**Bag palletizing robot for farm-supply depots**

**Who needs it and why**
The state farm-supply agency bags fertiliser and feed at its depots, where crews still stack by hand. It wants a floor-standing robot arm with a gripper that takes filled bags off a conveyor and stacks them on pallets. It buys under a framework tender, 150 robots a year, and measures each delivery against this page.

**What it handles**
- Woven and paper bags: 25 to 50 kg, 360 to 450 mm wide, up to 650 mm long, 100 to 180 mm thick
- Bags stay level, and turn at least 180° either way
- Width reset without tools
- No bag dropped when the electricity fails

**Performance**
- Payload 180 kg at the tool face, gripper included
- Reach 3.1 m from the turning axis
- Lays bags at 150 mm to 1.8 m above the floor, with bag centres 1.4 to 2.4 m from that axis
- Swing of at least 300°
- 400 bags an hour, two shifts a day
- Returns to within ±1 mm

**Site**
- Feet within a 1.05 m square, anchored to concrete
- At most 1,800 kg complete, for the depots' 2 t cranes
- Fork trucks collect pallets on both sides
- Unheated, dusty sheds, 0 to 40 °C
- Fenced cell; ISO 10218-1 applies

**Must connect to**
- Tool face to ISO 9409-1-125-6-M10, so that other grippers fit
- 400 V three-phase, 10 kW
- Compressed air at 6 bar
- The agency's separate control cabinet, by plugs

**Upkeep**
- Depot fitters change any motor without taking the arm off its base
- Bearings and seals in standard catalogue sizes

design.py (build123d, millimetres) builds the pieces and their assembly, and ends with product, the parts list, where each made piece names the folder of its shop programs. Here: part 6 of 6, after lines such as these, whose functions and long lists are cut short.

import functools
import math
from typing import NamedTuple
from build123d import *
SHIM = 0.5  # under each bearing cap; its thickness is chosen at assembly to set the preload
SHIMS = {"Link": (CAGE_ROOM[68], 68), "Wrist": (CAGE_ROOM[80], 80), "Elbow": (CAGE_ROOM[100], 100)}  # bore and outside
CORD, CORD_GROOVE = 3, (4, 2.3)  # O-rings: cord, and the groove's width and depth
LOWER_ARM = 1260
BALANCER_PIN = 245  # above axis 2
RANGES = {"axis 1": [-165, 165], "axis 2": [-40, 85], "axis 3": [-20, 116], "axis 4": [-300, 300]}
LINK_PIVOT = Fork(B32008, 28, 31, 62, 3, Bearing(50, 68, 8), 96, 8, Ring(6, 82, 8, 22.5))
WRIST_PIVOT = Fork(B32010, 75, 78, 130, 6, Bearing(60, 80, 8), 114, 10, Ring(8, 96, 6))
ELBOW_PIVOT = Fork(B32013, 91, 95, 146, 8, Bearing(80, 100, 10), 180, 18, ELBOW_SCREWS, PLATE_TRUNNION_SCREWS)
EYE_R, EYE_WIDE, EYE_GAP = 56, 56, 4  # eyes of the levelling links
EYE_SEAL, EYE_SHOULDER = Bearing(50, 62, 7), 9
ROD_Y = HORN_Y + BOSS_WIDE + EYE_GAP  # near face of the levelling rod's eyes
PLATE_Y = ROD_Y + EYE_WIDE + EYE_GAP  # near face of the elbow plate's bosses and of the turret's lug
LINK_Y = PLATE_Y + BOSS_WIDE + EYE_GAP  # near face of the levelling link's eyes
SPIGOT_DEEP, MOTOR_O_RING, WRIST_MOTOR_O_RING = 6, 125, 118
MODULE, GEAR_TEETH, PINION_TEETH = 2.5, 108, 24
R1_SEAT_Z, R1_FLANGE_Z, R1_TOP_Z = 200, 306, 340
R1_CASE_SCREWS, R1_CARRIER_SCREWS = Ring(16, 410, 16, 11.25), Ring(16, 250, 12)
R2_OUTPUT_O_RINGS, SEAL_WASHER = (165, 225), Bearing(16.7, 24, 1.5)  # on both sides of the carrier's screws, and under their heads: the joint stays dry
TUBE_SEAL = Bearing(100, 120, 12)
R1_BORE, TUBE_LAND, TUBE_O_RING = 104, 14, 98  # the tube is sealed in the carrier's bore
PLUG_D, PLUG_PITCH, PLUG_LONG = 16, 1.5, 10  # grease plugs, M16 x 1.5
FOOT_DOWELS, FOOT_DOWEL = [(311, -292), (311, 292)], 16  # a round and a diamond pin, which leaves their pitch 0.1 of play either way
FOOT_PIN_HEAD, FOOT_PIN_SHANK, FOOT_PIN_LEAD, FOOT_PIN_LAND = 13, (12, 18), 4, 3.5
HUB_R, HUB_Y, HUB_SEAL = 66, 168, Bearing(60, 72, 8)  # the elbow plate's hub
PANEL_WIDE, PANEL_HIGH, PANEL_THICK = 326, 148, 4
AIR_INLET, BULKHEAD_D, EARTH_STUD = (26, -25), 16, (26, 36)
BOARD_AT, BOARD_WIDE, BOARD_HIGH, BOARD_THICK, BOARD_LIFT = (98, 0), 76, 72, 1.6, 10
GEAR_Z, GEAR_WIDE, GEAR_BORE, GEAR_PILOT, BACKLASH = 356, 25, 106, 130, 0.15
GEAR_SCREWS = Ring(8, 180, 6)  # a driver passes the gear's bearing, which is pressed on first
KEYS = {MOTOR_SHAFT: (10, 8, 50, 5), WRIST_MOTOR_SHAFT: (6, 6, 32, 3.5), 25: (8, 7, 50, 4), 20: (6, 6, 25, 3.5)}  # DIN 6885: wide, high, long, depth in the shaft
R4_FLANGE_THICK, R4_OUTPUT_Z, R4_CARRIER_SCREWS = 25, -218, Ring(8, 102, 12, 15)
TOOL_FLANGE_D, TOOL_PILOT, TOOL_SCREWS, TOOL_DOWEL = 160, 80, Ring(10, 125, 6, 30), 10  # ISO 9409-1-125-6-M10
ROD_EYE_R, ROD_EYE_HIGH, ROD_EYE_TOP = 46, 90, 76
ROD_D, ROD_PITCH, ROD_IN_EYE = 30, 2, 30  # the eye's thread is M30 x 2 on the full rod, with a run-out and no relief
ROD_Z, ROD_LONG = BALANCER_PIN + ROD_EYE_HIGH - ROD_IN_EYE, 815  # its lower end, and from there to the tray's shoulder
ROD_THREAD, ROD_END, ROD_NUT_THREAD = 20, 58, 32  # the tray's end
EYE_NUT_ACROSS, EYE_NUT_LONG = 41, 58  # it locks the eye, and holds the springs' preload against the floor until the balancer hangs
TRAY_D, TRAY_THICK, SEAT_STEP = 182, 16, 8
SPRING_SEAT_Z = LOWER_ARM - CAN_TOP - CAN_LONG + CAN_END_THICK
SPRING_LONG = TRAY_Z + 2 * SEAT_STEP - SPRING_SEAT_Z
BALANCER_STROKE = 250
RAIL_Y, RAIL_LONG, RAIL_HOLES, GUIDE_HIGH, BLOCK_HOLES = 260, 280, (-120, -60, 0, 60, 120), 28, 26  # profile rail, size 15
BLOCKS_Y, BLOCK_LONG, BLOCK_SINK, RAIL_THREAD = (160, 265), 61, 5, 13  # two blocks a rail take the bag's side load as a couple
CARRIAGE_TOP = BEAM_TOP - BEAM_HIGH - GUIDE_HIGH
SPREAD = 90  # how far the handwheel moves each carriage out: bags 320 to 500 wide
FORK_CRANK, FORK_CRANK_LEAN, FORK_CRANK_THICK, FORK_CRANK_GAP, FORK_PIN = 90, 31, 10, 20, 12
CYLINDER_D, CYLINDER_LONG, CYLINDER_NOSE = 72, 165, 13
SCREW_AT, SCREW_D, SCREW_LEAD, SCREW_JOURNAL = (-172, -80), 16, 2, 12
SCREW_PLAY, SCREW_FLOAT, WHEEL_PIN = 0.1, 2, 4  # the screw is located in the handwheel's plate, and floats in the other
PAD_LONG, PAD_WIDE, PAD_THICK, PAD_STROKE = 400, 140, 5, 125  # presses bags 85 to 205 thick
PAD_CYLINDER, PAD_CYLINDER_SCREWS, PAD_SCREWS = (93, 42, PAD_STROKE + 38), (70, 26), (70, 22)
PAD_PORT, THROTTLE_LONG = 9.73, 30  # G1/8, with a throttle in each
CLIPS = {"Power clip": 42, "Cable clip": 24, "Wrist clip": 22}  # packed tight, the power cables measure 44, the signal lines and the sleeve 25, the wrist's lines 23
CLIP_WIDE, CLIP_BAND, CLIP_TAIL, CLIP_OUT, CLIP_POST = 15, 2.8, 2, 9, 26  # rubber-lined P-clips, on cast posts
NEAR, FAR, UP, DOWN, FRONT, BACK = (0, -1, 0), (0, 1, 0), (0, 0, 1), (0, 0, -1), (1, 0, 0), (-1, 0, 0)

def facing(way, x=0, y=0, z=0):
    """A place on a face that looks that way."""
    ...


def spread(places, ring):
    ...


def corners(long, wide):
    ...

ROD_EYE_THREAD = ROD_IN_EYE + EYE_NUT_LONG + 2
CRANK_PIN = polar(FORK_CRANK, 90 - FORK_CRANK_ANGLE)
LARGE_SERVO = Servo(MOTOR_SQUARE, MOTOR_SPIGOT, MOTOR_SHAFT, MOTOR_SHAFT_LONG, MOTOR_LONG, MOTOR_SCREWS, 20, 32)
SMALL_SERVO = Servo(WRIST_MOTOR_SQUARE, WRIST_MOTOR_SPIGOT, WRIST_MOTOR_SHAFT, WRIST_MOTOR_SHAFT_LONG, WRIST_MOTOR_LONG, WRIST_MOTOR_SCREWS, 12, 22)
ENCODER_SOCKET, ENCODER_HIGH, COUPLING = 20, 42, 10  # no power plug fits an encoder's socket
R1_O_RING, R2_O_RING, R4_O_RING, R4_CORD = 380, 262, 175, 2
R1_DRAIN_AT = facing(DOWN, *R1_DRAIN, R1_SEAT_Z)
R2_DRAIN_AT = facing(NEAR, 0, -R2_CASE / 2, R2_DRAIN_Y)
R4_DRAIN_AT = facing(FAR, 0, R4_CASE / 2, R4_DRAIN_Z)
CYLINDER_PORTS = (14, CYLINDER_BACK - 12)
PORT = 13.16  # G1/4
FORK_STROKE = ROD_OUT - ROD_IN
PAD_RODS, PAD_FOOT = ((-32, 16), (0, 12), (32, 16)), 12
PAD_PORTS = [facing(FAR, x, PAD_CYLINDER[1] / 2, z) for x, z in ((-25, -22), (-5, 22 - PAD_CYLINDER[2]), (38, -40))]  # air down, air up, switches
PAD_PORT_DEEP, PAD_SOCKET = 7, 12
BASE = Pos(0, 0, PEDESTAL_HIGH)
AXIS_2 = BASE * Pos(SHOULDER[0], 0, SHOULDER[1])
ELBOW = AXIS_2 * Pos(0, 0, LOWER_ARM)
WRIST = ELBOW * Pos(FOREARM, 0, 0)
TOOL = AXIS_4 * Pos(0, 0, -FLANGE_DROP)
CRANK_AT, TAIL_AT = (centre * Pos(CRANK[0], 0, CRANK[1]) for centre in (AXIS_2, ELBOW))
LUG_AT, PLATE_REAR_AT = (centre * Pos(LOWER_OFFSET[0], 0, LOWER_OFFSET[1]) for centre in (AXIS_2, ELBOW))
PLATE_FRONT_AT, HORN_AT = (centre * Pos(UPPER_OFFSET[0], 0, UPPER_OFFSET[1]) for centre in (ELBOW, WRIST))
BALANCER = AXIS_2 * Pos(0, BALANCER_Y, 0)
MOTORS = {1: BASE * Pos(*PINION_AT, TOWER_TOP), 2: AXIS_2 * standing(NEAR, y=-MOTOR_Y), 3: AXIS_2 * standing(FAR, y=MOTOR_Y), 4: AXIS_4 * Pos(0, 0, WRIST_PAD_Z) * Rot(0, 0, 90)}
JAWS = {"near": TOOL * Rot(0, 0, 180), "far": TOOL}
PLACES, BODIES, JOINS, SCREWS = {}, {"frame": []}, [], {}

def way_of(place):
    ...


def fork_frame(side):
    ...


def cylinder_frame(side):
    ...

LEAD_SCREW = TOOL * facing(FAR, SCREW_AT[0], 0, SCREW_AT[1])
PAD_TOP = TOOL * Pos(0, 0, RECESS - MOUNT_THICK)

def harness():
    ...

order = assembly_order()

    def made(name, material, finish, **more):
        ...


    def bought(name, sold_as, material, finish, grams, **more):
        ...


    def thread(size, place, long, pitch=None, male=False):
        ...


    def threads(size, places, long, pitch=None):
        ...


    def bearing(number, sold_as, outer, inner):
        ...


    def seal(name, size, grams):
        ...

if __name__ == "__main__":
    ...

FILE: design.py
    def shim_ring(name):
        bore, outer = SHIMS[name]
        return bought(f"{name} shim", f"shim ring {bore} x {outer} x {SHIM}", "steel", "steel", round((outer ** 2 - bore ** 2) * SHIM * 0.006))

    def servo_pieces(name, motor, sold_as, case, rotor):
        power, encoder = motor.sockets()
        sockets = [thread(motor.power, power, COUPLING, 1.5, True), thread(ENCODER_SOCKET, encoder, COUPLING, 1.5, True)]
        shaft_end = threads(10, [facing(DOWN, z=-motor.shaft_long)], 24) if motor is LARGE_SERVO else []
        wide, high, long, _ = KEYS[motor.shaft]
        return (bought(name + " case", sold_as, "aluminium", "#1b1c1e paint", case, threads=sockets) | bought(name + " rotor", sold_as, "steel C45", "ground steel", rotor, threads=shaft_end)
                | bought(name + " key", f"parallel key A {wide} x {high} x {long}", "steel C45", "steel", round(wide * high * long * 0.0075)))

    def point(place, *at):
        return [round(v, 3) for v in (place * Pos(*at or (0, 0, 0))).position]

    def hinge(name, on, moves, at, axis, **more):
        return {"name": name, "type": "hinge", "on": on, "moves": moves, "at": at, "axis": list(axis), **more}

    def slide(name, on, moves, at, axis, span):
        return {"name": name, "type": "slide", "on": on, "moves": moves, "at": at, "axis": list(axis), "range": span}

    CREAM, DARK, BLACK, BLACKENED, BRIGHT = "#e9e5d0 paint", "#3c3e3d paint", "#141416 paint", "blackened steel", "ground steel"
    IRON, CAST_ALUMINIUM, ALUMINIUM, MILD, C45, ALLOY = "ductile iron", "aluminium A356", "aluminium 6061-T6", "mild steel S235", "steel C45", "alloy steel 42CrMo4"
    ACETAL = "acetal (POM)"
    REDUCER_1 = "hollow cycloidal reducer, size 440, 35.6:1, 4000 N m, with main bearings and seals"
    REDUCER_2 = "two-stage cycloidal reducer, size 330, 171:1, 4900 N m, with main bearings, seals and input gear"
    REDUCER_4 = "two-stage cycloidal reducer, size 210, 81:1, 1000 N m, with main bearings, seals and input gear"
    GUIDE = "profile rail and carriage 15, standard, 280 long, 11.4 kN"
    LEAD = "lead screw Tr16x2, right and left hand, with collars and two flanged nuts"
    CYLINDER = "air cylinder 63 x 68 with adjustable end cushions, front trunnions, rod eye and reed switches, 1870 N at 6 bar, and a spring-closed end lock at the rear, 1500 N"

    GUIDED = f"guided air cylinder 25 x {PAD_STROKE} with elastic end cushions and reed switches, 295 N at 6 bar"
    FOOT_PIN = f"hardened, head {FOOT_DOWEL} e8 x {FOOT_PIN_HEAD}, shank {FOOT_PIN_SHANK[0]} s6 x {FOOT_PIN_SHANK[1]}"
    SOCKET = [thread(BULKHEAD_D, Location(), 20, 1, True)]

    pieces = {
        **made("Pedestal top", MILD, "#77797a paint"), **made("Pedestal side", MILD, DARK), **made("Pedestal sole", MILD, DARK),
        **made("Base", IRON, CREAM), **made("Turret", IRON, CREAM), **made("Lower arm", IRON, CREAM), **made("Forearm", IRON, CREAM), **made("Crank", IRON, CREAM),
        **made("Rear link", IRON, CREAM), **made("Wrist housing", CAST_ALUMINIUM, CREAM), **made("Levelling link", CAST_ALUMINIUM, CREAM), **made("Levelling rod", CAST_ALUMINIUM, CREAM),
        **made("Elbow plate", CAST_ALUMINIUM, CREAM), **made("Connector plate", MILD, "zinc steel"), **made("Battery board", "FR4", "green plastic"), **made("Cable tube", C45, BRIGHT),
        **made("Battery hatch", MILD, "zinc steel"), **made("Tube liner", ACETAL, "black plastic"), **made("Cable saddle", ACETAL, "black plastic"), **made("Deck saddle", ACETAL, "black plastic"),
        **made("Centre gear", ALLOY, BRIGHT), **made("Pinion", ALLOY, BRIGHT),
        **made("Motor flange", CAST_ALUMINIUM, CREAM), **made("Far motor flange", CAST_ALUMINIUM, CREAM),
        **made("Reducer ring", MILD, "#5d5653 paint"), **made("Tool flange", C45, BLACKENED), **made("Hose bracket", MILD, BLACK),
        **made("Link pin", ALLOY, BRIGHT), **made("Wrist pin", ALLOY, BRIGHT), **made("Elbow pin", ALLOY, BRIGHT), **made("Flanged pin", ALLOY, BLACKENED),
        **made("Balancer trunnion", ALLOY, BLACKENED), **made("Plate trunnion", ALLOY, BLACKENED),
        **made("Link spacer", C45, BRIGHT), **made("Wrist spacer", C45, BRIGHT), **made("Elbow spacer", C45, BRIGHT), **made("Hub spacer", C45, "steel"), **made("Stop pin", ALLOY, BLACKENED),
        **made("Link cap", C45, BLACKENED), **made("Wrist cap", C45, BLACKENED), **made("Eye cap", C45, BLACKENED), **made("End plate", C45, BLACKENED), **made("End washer", C45, BLACKENED),
        **made("Can tube", MILD, BLACK), **made("Can ring", MILD, BLACK), **made("Can lid", MILD, BLACK), **made("Can floor", MILD, BLACK), **made("Top eye", C45, BLACKENED),
        **made("Rod eye", C45, BLACKENED, threads=[thread(ROD_D, facing(FAR, y=ROD_EYE_HIGH), ROD_IN_EYE + 4, ROD_PITCH)]),
        **made("Guide tube", MILD, "steel"), **made("Rod guide", MILD, "steel"), **made("Spring tray", C45, BLACKENED),
        **made("Eye nut", C45, "zinc steel", threads=[thread(ROD_D, Pos(0, 0, EYE_NUT_LONG), EYE_NUT_LONG, ROD_PITCH)]),
        **made("Balancer rod", C45, "chrome", threads=[thread(ROD_D, facing(DOWN), ROD_EYE_THREAD, ROD_PITCH, True), thread(ROD_THREAD, Pos(0, 0, ROD_LONG + ROD_END), ROD_NUT_THREAD, male=True)]),
        **made("Outer spring", "spring steel", BLACKENED), **made("Inner spring", "spring steel", BLACKENED),
        **made("Mount plate", ALUMINIUM, "aluminium"), **made("Riser", ALUMINIUM, "aluminium"), **made("Beam", "aluminium 6063-T6", "anodised aluminium"), **made("Carriage", ALUMINIUM, "aluminium"),
        **made("Pillow block", ALUMINIUM, BLACK), **made("Trunnion block", ALUMINIUM, "aluminium"), **made("Nut bracket", MILD, "zinc steel"), **made("Screw plate", ALUMINIUM, "aluminium"),
        **made("Fork shaft", C45, BLACKENED), **made("Fork lever", C45, "#c8364e paint"), **made("Fork crank", C45, "zinc steel"), **made("Tine bar", ALUMINIUM, "aluminium"),
        **made("Tine", "stainless steel 304", "stainless steel"), **made("Hanger", MILD, "zinc steel"), **made("Side guard", ALUMINIUM, "aluminium"), **made("Pad", "aluminium 5052-H32", "aluminium"),
        **made("Cheek grommet", "rubber NBR", "black rubber"), **made("Arm grommet", "rubber NBR", "black rubber"), **made("Tip grommet", "rubber NBR", "black rubber"),
        **servo_pieces("Servo", LARGE_SERVO, "AC servo motor 180 flange, 400 V 5.5 kW, 35 N m at 1500 rpm, 3000 rpm at most, 24 V brake, 23-bit absolute encoder", 19000, 7000),
        **servo_pieces("Wrist servo", SMALL_SERVO, "AC servo motor 130 flange, 400 V 2 kW, 9.6 N m at 2000 rpm, 3000 rpm at most, 24 V brake, 23-bit absolute encoder", 6400, 2200),
        **bought("Reducer 1 case", REDUCER_1, ALLOY, "#45484a paint", 36000), **bought("Reducer 1 input", REDUCER_1, ALLOY, BRIGHT, 4500, threads=threads(8, spread([Pos(0, 0, GEAR_Z)], GEAR_SCREWS), 16)),
        **bought("Reducer 1 carrier", REDUCER_1, ALLOY, BLACKENED, 39000, threads=threads(16, spread([facing(DOWN, z=R1_SEAT_Z)], R1_CARRIER_SCREWS), 30) + [thread(PLUG_D, R1_DRAIN_AT, PLUG_LONG + 3, PLUG_PITCH)]),
        **bought("Reducer 2 case", REDUCER_2, ALLOY, BLACKENED, 18000, threads=[thread(PLUG_D, R2_DRAIN_AT, PLUG_LONG + 4, PLUG_PITCH)]),
        **bought("Reducer 2 carrier", REDUCER_2, ALLOY, BRIGHT, 30000), **bought("Reducer 2 input", REDUCER_2, ALLOY, BRIGHT, 900),
        **bought("Reducer 4 case", REDUCER_4, ALLOY, BLACKENED, 5500, threads=[thread(PLUG_D, R4_DRAIN_AT, PLUG_LONG + 4, PLUG_PITCH)]), **bought("Reducer 4 input", REDUCER_4, ALLOY, BRIGHT, 400),
        **bought("Reducer 4 carrier", REDUCER_4, ALLOY, BLACKENED, 8000, threads=threads(R4_CARRIER_SCREWS.size, [facing(DOWN, x, y, R4_OUTPUT_Z) for x, y in R4_CARRIER_SCREWS.points()], 20)),
        **bearing(32008, "taper roller bearing 32008, 40 x 68 x 19", 89, 181), **bearing(32010, "taper roller bearing 32010, 50 x 80 x 20", 120, 245),
        **bearing(32013, "taper roller bearing 32013, 65 x 100 x 23", 210, 420), **bearing(6020, "sealed ball bearing 6020-2RS C4, 100 x 150 x 24", 560, 690),
        **bearing(6210, "sealed ball bearing 6210-2RS, 50 x 90 x 20", 230, 230),
        **bearing(6824, "ball bearing 6824, 120 x 150 x 16", 260, 290), **bearing(6004, "ball bearing 6004-2RS, 20 x 42 x 12", 35, 34),
        **bearing("NNF5008", "sealed cylindrical roller bearing NNF5008, 40 x 68 x 38", 240, 320),
        **seal("Link seal", LINK_PIVOT.seal, 20), **seal("Wrist seal", WRIST_PIVOT.seal, 26), **seal("Elbow seal", ELBOW_PIVOT.seal, 42), **seal("Eye seal", EYE_SEAL, 12),
        **seal("Hub seal", HUB_SEAL, 15), **seal("Tube seal", TUBE_SEAL, 60),
        **{f"{name} O-ring": {"bought": f"ORING {bore}x{cord}"} for name, bore, cord in (("Reducer 1", R1_O_RING, CORD), ("Reducer 2", R2_O_RING, CORD), ("Reducer 4", R4_O_RING, R4_CORD),
                                                                                         ("Servo", MOTOR_O_RING, CORD), ("Wrist servo", WRIST_MOTOR_O_RING, CORD), ("Tube", TUBE_O_RING, CORD),
                                                                                         ("Inner output", R2_OUTPUT_O_RINGS[0], CORD), ("Outer output", R2_OUTPUT_O_RINGS[1], CORD))},
        **bought("Seal washer", "bonded seal M16, 16.7 x 24 x 1.5, nitrile in a hardened ring", "steel", "zinc steel", 3),
        **bought("Saddle washer", "large washer ISO 7093 M6, 6.4 x 18 x 1.6", "steel", "zinc steel", 3),
        **shim_ring("Link"), **shim_ring("Wrist"), **shim_ring("Elbow"),
        "Dowel": {"bought": f"ISO2338 {TOOL_DOWEL}x24"}, "Handwheel pin": {"bought": f"ISO2338 {WHEEL_PIN}x30"},
        "Rod nut": {"bought": "ISO7040 M20"}, "Pin nut": {"bought": "ISO7040 M10"}, "Earth nut": {"bought": "ISO4032 M6"}, "Earth lock nut": {"bought": "ISO7040 M6"},
        **bought("Earth lug", "crimp ring terminal M6, insulated, for 4 to 6 mm2", "copper", "#d9b52a plastic", 2),
        **bought("Circlip", "internal circlip DIN 472 68 x 2.5", "spring steel", BLACKENED, 18, flexible=True),
        **bought("Base bolt", "socket cap screw M24 x 65, class 12.9", ALLOY, BLACKENED, 390, threads=[thread(24, Location(), 65, male=True)]),
        **bought("Grease plug", "screw plug DIN 906 M16 x 1.5", "steel", BLACKENED, 11, threads=[thread(PLUG_D, Location(), PLUG_LONG, PLUG_PITCH, True)]),
        **bought("Round foot pin", f"locating pin, round, {FOOT_PIN}", ALLOY, BRIGHT, 35), **bought("Diamond foot pin", f"locating pin, diamond, {FOOT_PIN}", ALLOY, BRIGHT, 29),
        **bought("Bumper", "polyurethane stop block 100 x 50 x 60 on a steel plate, two sunk holes for M8, 2.4 kJ", "TPU", "black plastic", 590),
        **{name: bought(name, f"cushioned cable clamp DIN 3016, {d} x {CLIP_WIDE}, with a long tail for M6", "steel", "black rubber", 5 + d // 2)[name] for name, d in CLIPS.items()},
        **bought("Rod bush", "wrapped composite bush 30 x 34 x 40, PTFE-lined, runs dry", "bronze", "bronze", 60),
        **bought("Rod wiper", "rod wiper 30 x 38 x 5, metal case, nbr", "rubber NBR", "black rubber", 7),
        **bought("Thrust washer", "polymer thrust washer 12 x 24 x 1.5", ACETAL, "dark grey plastic", 1),
        **bought("Power plug", "right-angle motor plug, size 22, keyed, 500 V 46 A", "aluminium", "#2b2e2a paint", 150, threads=[thread(LARGE_SERVO.power, Location(), COUPLING, 1.5)]),
        **bought("Small plug", "right-angle motor plug, size 14, keyed, 500 V 13 A", "aluminium", "#2b2e2a paint", 70, threads=[thread(SMALL_SERVO.power, Location(), COUPLING, 1.5)]),
        **bought("Encoder plug", "right-angle encoder plug, size 12, 10 pins, keyed, 50 V 3 A", "aluminium", "#2b2e2a paint", 55, threads=[thread(ENCODER_SOCKET, Location(), COUPLING, 1.5)]),
        **bought("Inlet", "heavy-duty connector 16B, bulkhead housing with two levers and power insert, coded left, 500 V 40 A", "aluminium", "#8d9194 paint", 260),
        **bought("Hood", "heavy-duty connector 16B, hood with gland and power insert, coded left, 500 V 40 A", "aluminium", "#8d9194 paint", 300),
        **bought("Signal inlet", "heavy-duty connector 16B, bulkhead housing with two levers and 72-pin insert, coded right, 50 V 10 A", "aluminium", "#8d9194 paint", 240),
        **bought("Signal hood", "heavy-duty connector 16B, hood with gland and 72-pin insert, coded right, 50 V 10 A", "aluminium", "#8d9194 paint", 280),
        **bought("Air bulkhead", "push-in bulkhead union 10 mm, M16 x 1", "brass", "nickel", 45, threads=SOCKET),
        **bought("Signal bulkhead", "bulkhead coupling M16 x 1, 19 pins, 30 V 2 A", "brass", "nickel", 45, threads=SOCKET),
        **bought("Bulkhead nut", "lock nut M16 x 1", "brass", "nickel", 6, threads=[thread(BULKHEAD_D, Pos(0, 0, 5), 5, 1)]),
        **bought("Standoff", "hexagon standoff M3 x 10, male and female", "brass", "brass", 2, threads=[thread(3, Location(), PANEL_THICK, male=True), thread(3, Pos(0, 0, BOARD_LIFT), 7)]),
        **bought("Rail", GUIDE, "bearing steel 100Cr6", BRIGHT, 400),
        **bought("Guide block", GUIDE, "bearing steel 100Cr6", BRIGHT, 180, threads=threads(4, [Pos(x, y, GUIDE_HIGH) for x, y in corners(BLOCK_HOLES, BLOCK_HOLES)], 6)),
        **bought("Lead screw", LEAD, C45, "steel", 1700), **bought("Lead nut", LEAD, "bronze", "bronze", 140),
        **bought("Screw bush", "polymer sleeve bearing with collar, bore 12, outside 14, 13 long", "acetal (POM)", "dark grey plastic", 1),
        **bought("Trunnion bush", "wrapped composite bush 16 x 18 x 15", "bronze", "bronze", 6),
        **bought("Handwheel", "spoked handwheel DIN 950, 100, bore 12, powder-coated", "aluminium", BLACK, 120),
        **bought("Fork cylinder", CYLINDER, "aluminium", "anodised aluminium", 1500, threads=threads(PORT, [Pos(0, y, CYLINDER_D / 2) for y in CYLINDER_PORTS], 3.5, 1.337)),
        **bought("Fork cylinder rod", CYLINDER, C45, "chrome", 600),
        **bought("Exhaust valve", "quick exhaust valve G1/4 with push-in fitting 8 mm", "zinc", "#2c2d2f paint", 130, threads=[thread(PORT, Location(), 3.5, 1.337, True), thread(PORT, facing(FRONT, 24, 0, 22), 8, 1.337)]),
        **bought("Silencer", "exhaust throttle with sintered bronze silencer and lock nut, G1/4", "brass", "brass", 16, threads=[thread(PORT, Location(), 7, 1.337, True)]),
        **bought("Valve island", "pneumatic valve island, three double-solenoid 5/2 valves that keep their state without current, 24 V DC 3 W a coil, with non-return valve, silencer, push-in fittings and sensor inputs", "aluminium", "#2c2d2f paint", 480),
        **bought("Pad cylinder", GUIDED, "aluminium", "anodised aluminium", 1400, threads=threads(6, [Pos(x, y, 0) for x, y in corners(*PAD_CYLINDER_SCREWS)], 12) + threads(PAD_PORT, PAD_PORTS[:2], PAD_PORT_DEEP, 0.907)),
        **bought("Throttle", "one-way flow control valve G1/8, meter-out, with lock nut and push-in fitting 6 mm", "brass", "nickel", 22, threads=[thread(PAD_PORT, Location(), PAD_PORT_DEEP - 1, 0.907, True)]),
        **bought("Pad slide", GUIDED, C45, "chrome", 900, threads=threads(6, [facing(DOWN, x, y, -PAD_CYLINDER[2] - 2 - PAD_FOOT) for x, y in corners(*PAD_SCREWS)], PAD_FOOT)),
        **bought("Shoulder screw", "shoulder screw ISO 7379 12 x 40, M10", ALLOY, BLACKENED, 58, threads=[thread(10, Pos(0, 0, -FORK_CRANK_GAP - 2 * FORK_CRANK_THICK), 16, male=True)]),
        **bought("Crank key", "parallel key A 8 x 7 x 50", C45, "steel", 21), **bought("Lever key", "parallel key A 6 x 6 x 25", C45, "steel", 7),
        **bought("Beam cap", "profile end cap 40 x 60", "PA6", "dark grey plastic", 14),
        **{name: {"bought": sold_as} for name, sold_as in SCREWS.items()},  # class 12.9 (countersunk 10.9), set with thread locker
    }

    joints = [
        hinge("axis 1", "frame", "turret", point(BASE, 0, 0, R1_FLANGE_Z), UP, range=RANGES["axis 1"]),
        # The controller keeps the arms 26 to 166 degrees apart, so each of these two has its whole range with the other near its middle.
        # One degree past each limit of either axis, and of the angle between the arms, a cast face meets a bumper.
        hinge("axis 2", "turret", "lower arm", point(AXIS_2), FAR, range=RANGES["axis 2"], after={"axis 3": 22}),
        hinge("axis 3", "turret", "crank", point(AXIS_2), FAR, range=RANGES["axis 3"], after={"axis 2": 56}),
        hinge("elbow", "lower arm", "forearm", point(ELBOW), FAR),
        hinge("crank pin", "crank", "rear link", point(CRANK_AT), FAR),
        hinge("levelling lug", "turret", "levelling link", point(LUG_AT, 0, LINK_Y + EYE_WIDE / 2, 0), FAR),
        hinge("elbow plate", "lower arm", "elbow plate", point(ELBOW, 0, PLATE_Y, 0), FAR),
        hinge("wrist", "forearm", "wrist", point(WRIST), FAR),
        hinge("levelling rod", "elbow plate", "levelling rod", point(PLATE_FRONT_AT, 0, ROD_Y + EYE_WIDE / 2, 0), FAR),
        hinge("can", "lower arm", "can", point(BALANCER, 0, 0, LOWER_ARM), FAR),
        slide("balancer", "can", "balancer rod", point(BALANCER, 0, 0, SPRING_SEAT_Z), DOWN, [0, BALANCER_STROKE]),
        hinge("axis 4", "wrist", "tool", point(TOOL), UP, range=RANGES["axis 4"]),
        hinge("centre gear", "turret", "centre gear", point(BASE, 0, 0, GEAR_Z), UP),
        *[hinge(f"motor {k}", "wrist" if k == 4 else "turret", f"motor {k}", point(MOTORS[k]), UP if k in (1, 4) else FAR) for k in MOTORS],
        hinge("handwheel", "tool", "lead screw", point(LEAD_SCREW), FAR, range=[0, 360 * SPREAD / SCREW_LEAD], holds_by=["Lead nut-1", "Lead screw-1"]),  # a lead angle of 2.4 degrees locks itself
        slide("pad", "tool", "pad", point(PAD_TOP), DOWN, [0, PAD_STROKE]),
    ]
    loops = [
        {"between": ["rear link", "forearm"], "at": point(TAIL_AT), "axis": list(FAR)},
        {"between": ["levelling link", "elbow plate"], "at": point(PLATE_REAR_AT, 0, LINK_Y + EYE_WIDE / 2, 0), "axis": list(FAR)},
        {"between": ["levelling rod", "wrist"], "at": point(HORN_AT, 0, ROD_Y + EYE_WIDE / 2, 0), "axis": list(FAR)},
        {"between": ["balancer rod", "turret"], "at": point(BALANCER, 0, 0, BALANCER_PIN), "axis": list(FAR)},
    ]
    couples = [
        {"follows": "centre gear", "drive": "axis 1", "ratio": -35.6, "between": ["Reducer 1 input-1", "Reducer 1 carrier-1"], "unit": True},
        {"follows": "motor 1", "drive": "centre gear", "ratio": -GEAR_TEETH / PINION_TEETH, "between": ["Pinion-1", "Centre gear-1"]},
        {"follows": "motor 2", "drive": "axis 2", "ratio": 171, "between": ["Reducer 2 input-1", "Reducer 2 carrier-1"], "unit": True},
        {"follows": "motor 3", "drive": "axis 3", "ratio": 171, "between": ["Reducer 2 input-2", "Reducer 2 carrier-2"], "unit": True},
        {"follows": "motor 4", "drive": "axis 4", "ratio": 81, "between": ["Reducer 4 input-1", "Reducer 4 carrier-1"], "unit": True},
    ]
    # At full reach, 180 kg (gripper and bag together) asks 4.6 kN m of axis 3, and 6.8 of axis 2, of which the balancer takes 4.3.
    drives = [
        {"joint": "axis 1", "by": ["Servo case-3", "Servo rotor-3"], "rated": 4000, "peak": 10000, "speed": 110, "brake": True},
        {"joint": "axis 2", "by": ["Servo case-1", "Servo rotor-1"], "rated": 4900, "peak": 12000, "speed": 105, "brake": True},
        {"joint": "axis 3", "by": ["Servo case-2", "Servo rotor-2"], "rated": 4900, "peak": 12000, "speed": 105, "brake": True},
        {"joint": "axis 4", "by": ["Wrist servo case-1", "Wrist servo rotor-1"], "rated": 620, "peak": 1600, "speed": 220, "brake": True},
        {"joint": "pad", "by": ["Pad cylinder-1", "Pad slide-1"], "rated": 225, "peak": 295, "speed": 300},
    ]
    for k, (side, jaw) in enumerate(JAWS.items()):
        across, frame = way_of(jaw * facing(FRONT)), cylinder_frame(side)
        joints += [slide(f"{side} carriage", "tool", f"{side} carriage", point(jaw, 0, sum(BLOCKS_Y) / 2, CARRIAGE_TOP), way_of(jaw * facing(FAR)), [0, SPREAD]),
                   hinge(f"{side} fork", f"{side} carriage", f"{side} fork", point(fork_frame(side)), across),
                   hinge(f"{side} cylinder", f"{side} carriage", f"{side} cylinder", point(frame), across),
                   slide(f"{side} piston", f"{side} cylinder", f"{side} piston", point(frame), way_of(frame * facing(FAR)), [0, round(FORK_STROKE - 0.01, 2)])]
        loops.append({"between": [f"{side} piston", f"{side} fork"], "at": point(fork_frame(side), *CRANK_PIN, 0), "axis": across})
        couples.append({"follows": f"{side} carriage", "drive": "handwheel", "ratio": SCREW_LEAD / 360, "between": [f"Lead nut-{k + 1}", "Lead screw-1"], "unit": True})
        drives.append({"joint": f"{side} piston", "by": [f"Fork cylinder-{2 - k}", f"Fork cylinder rod-{2 - k}"], "rated": 1680, "peak": 1870, "speed": 250})
    shut = math.floor(FORK_STROKE * 10) / 10

    product = {
        "name": "Four-axis bag palletizing robot, 180 kg, 3.1 m, with fork gripper",
        "yearly": 150,
        "pieces": pieces,
        "bodies": BODIES,
        "joins": JOINS,
        "joints": joints,
        "loops": loops,
        "couples": couples,
        "drives": drives,
        "tools": [{"on": "Tool flange-1", "at": point(TOOL), "payload_kg": 180}],
        "stops": [{"joint": "handwheel", "at": at, "between": ["Lead nut-1", "Lead screw-1"]} for at in (0, 360 * SPREAD / SCREW_LEAD)],
        "springs": [{"copy": copy, "from": ["can", point(BALANCER, 0, 0, SPRING_SEAT_Z + step)], "to": ["balancer rod", point(BALANCER, 0, 0, SPRING_SEAT_Z + SPRING_LONG - step)]}
                    for copy, step in (("Outer spring-1", 0), ("Inner spring-1", SEAT_STEP))],
        # Supply rails, all from the controller's cabinet, which holds the fuses, the servo drivers, the brake relays and the stop circuit that cuts them:
        #   400 V three-phase from drivers 1 to 3, 16 A rated and 40 A peak each: inlet 1, cables "power 1" to "power 3" (4 x 6 mm2 and a brake pair), power plugs
        #   400 V three-phase from driver 4, 5 A rated and 13 A peak: inlet 1, cable "power 4" (4 x 1.5 mm2 and a brake pair), small plug
        #   24 V for the brakes, 1.2 A each on axes 1 to 3 and 0.6 A on axis 4, from one relay output each: the brake pairs of the power cables
        #   5 V for the encoders, 0.2 A each, from their drivers: inlet 2, cables "encoder 1" to "encoder 4", encoder plugs
        #   3.6 V encoder backup, under 1 mA, from the primary cell on the battery board, behind a resistor and diodes: its lead to inlet 2, and a pair in each encoder cable
        #   24 V for the gripper, 0.5 A, from six outputs (one a coil, so that forks and pad stay as they are when it drops) and six inputs: inlet 2, cable "signals", signal bulkhead, valve island, switch leads
        #   Air at 6 bar: bulkhead in the connector plate, hose "air", bulkhead on the wrist, valve island, two hoses to each cylinder; these bought units are drawn without their air passages
        #   The exhaust throttles are set for a fork stroke of 0.3 s, and the cylinders' cushions take what is left
        #   The pad's two throttles are set for 300 mm/s, at which slide and pad bring 0.07 J to a cushion that takes 0.2
        #   Protective earth: the fourth core of each power cable to its motor's case, and a wire of 6 mm2 from inlet 1 to the earth stud of the connector plate
        "cables": harness(),
        "order": order,
        "show": [
            {"move": {"axis 2": 28, "axis 3": 48}, "seconds": 1.1},
            {"move": {"near piston": shut, "far piston": shut}, "seconds": 0.4},
            {"move": {"pad": 70}, "seconds": 0.3},
            {"move": {"axis 2": 0, "axis 3": 5}, "seconds": 0.9},
            {"move": {"axis 1": 95, "axis 4": -90, "axis 2": 30, "axis 3": 20}, "seconds": 1.3},
            {"move": {"axis 2": 55, "axis 3": 50}, "seconds": 0.7},
            {"move": {"near piston": 0, "far piston": 0, "pad": 0}, "seconds": 0.4},
            {"move": {"axis 1": 0, "axis 2": 0, "axis 3": 0, "axis 4": 0}, "seconds": 1.4},
        ],
        "stands": False,  # anchored to the floor, inside a fence with interlocked doors: its crank and links are open, as on all robots of this kind
        "mounted": [f"Pedestal sole-{k}" for k in range(1, 5)],
        "spec": {"grams": 1400000, "volts": 400, "watts": 10000, "loads": [{"on": "Tool flange-1", "newtons": 1800, "way": list(DOWN)}]},
    }
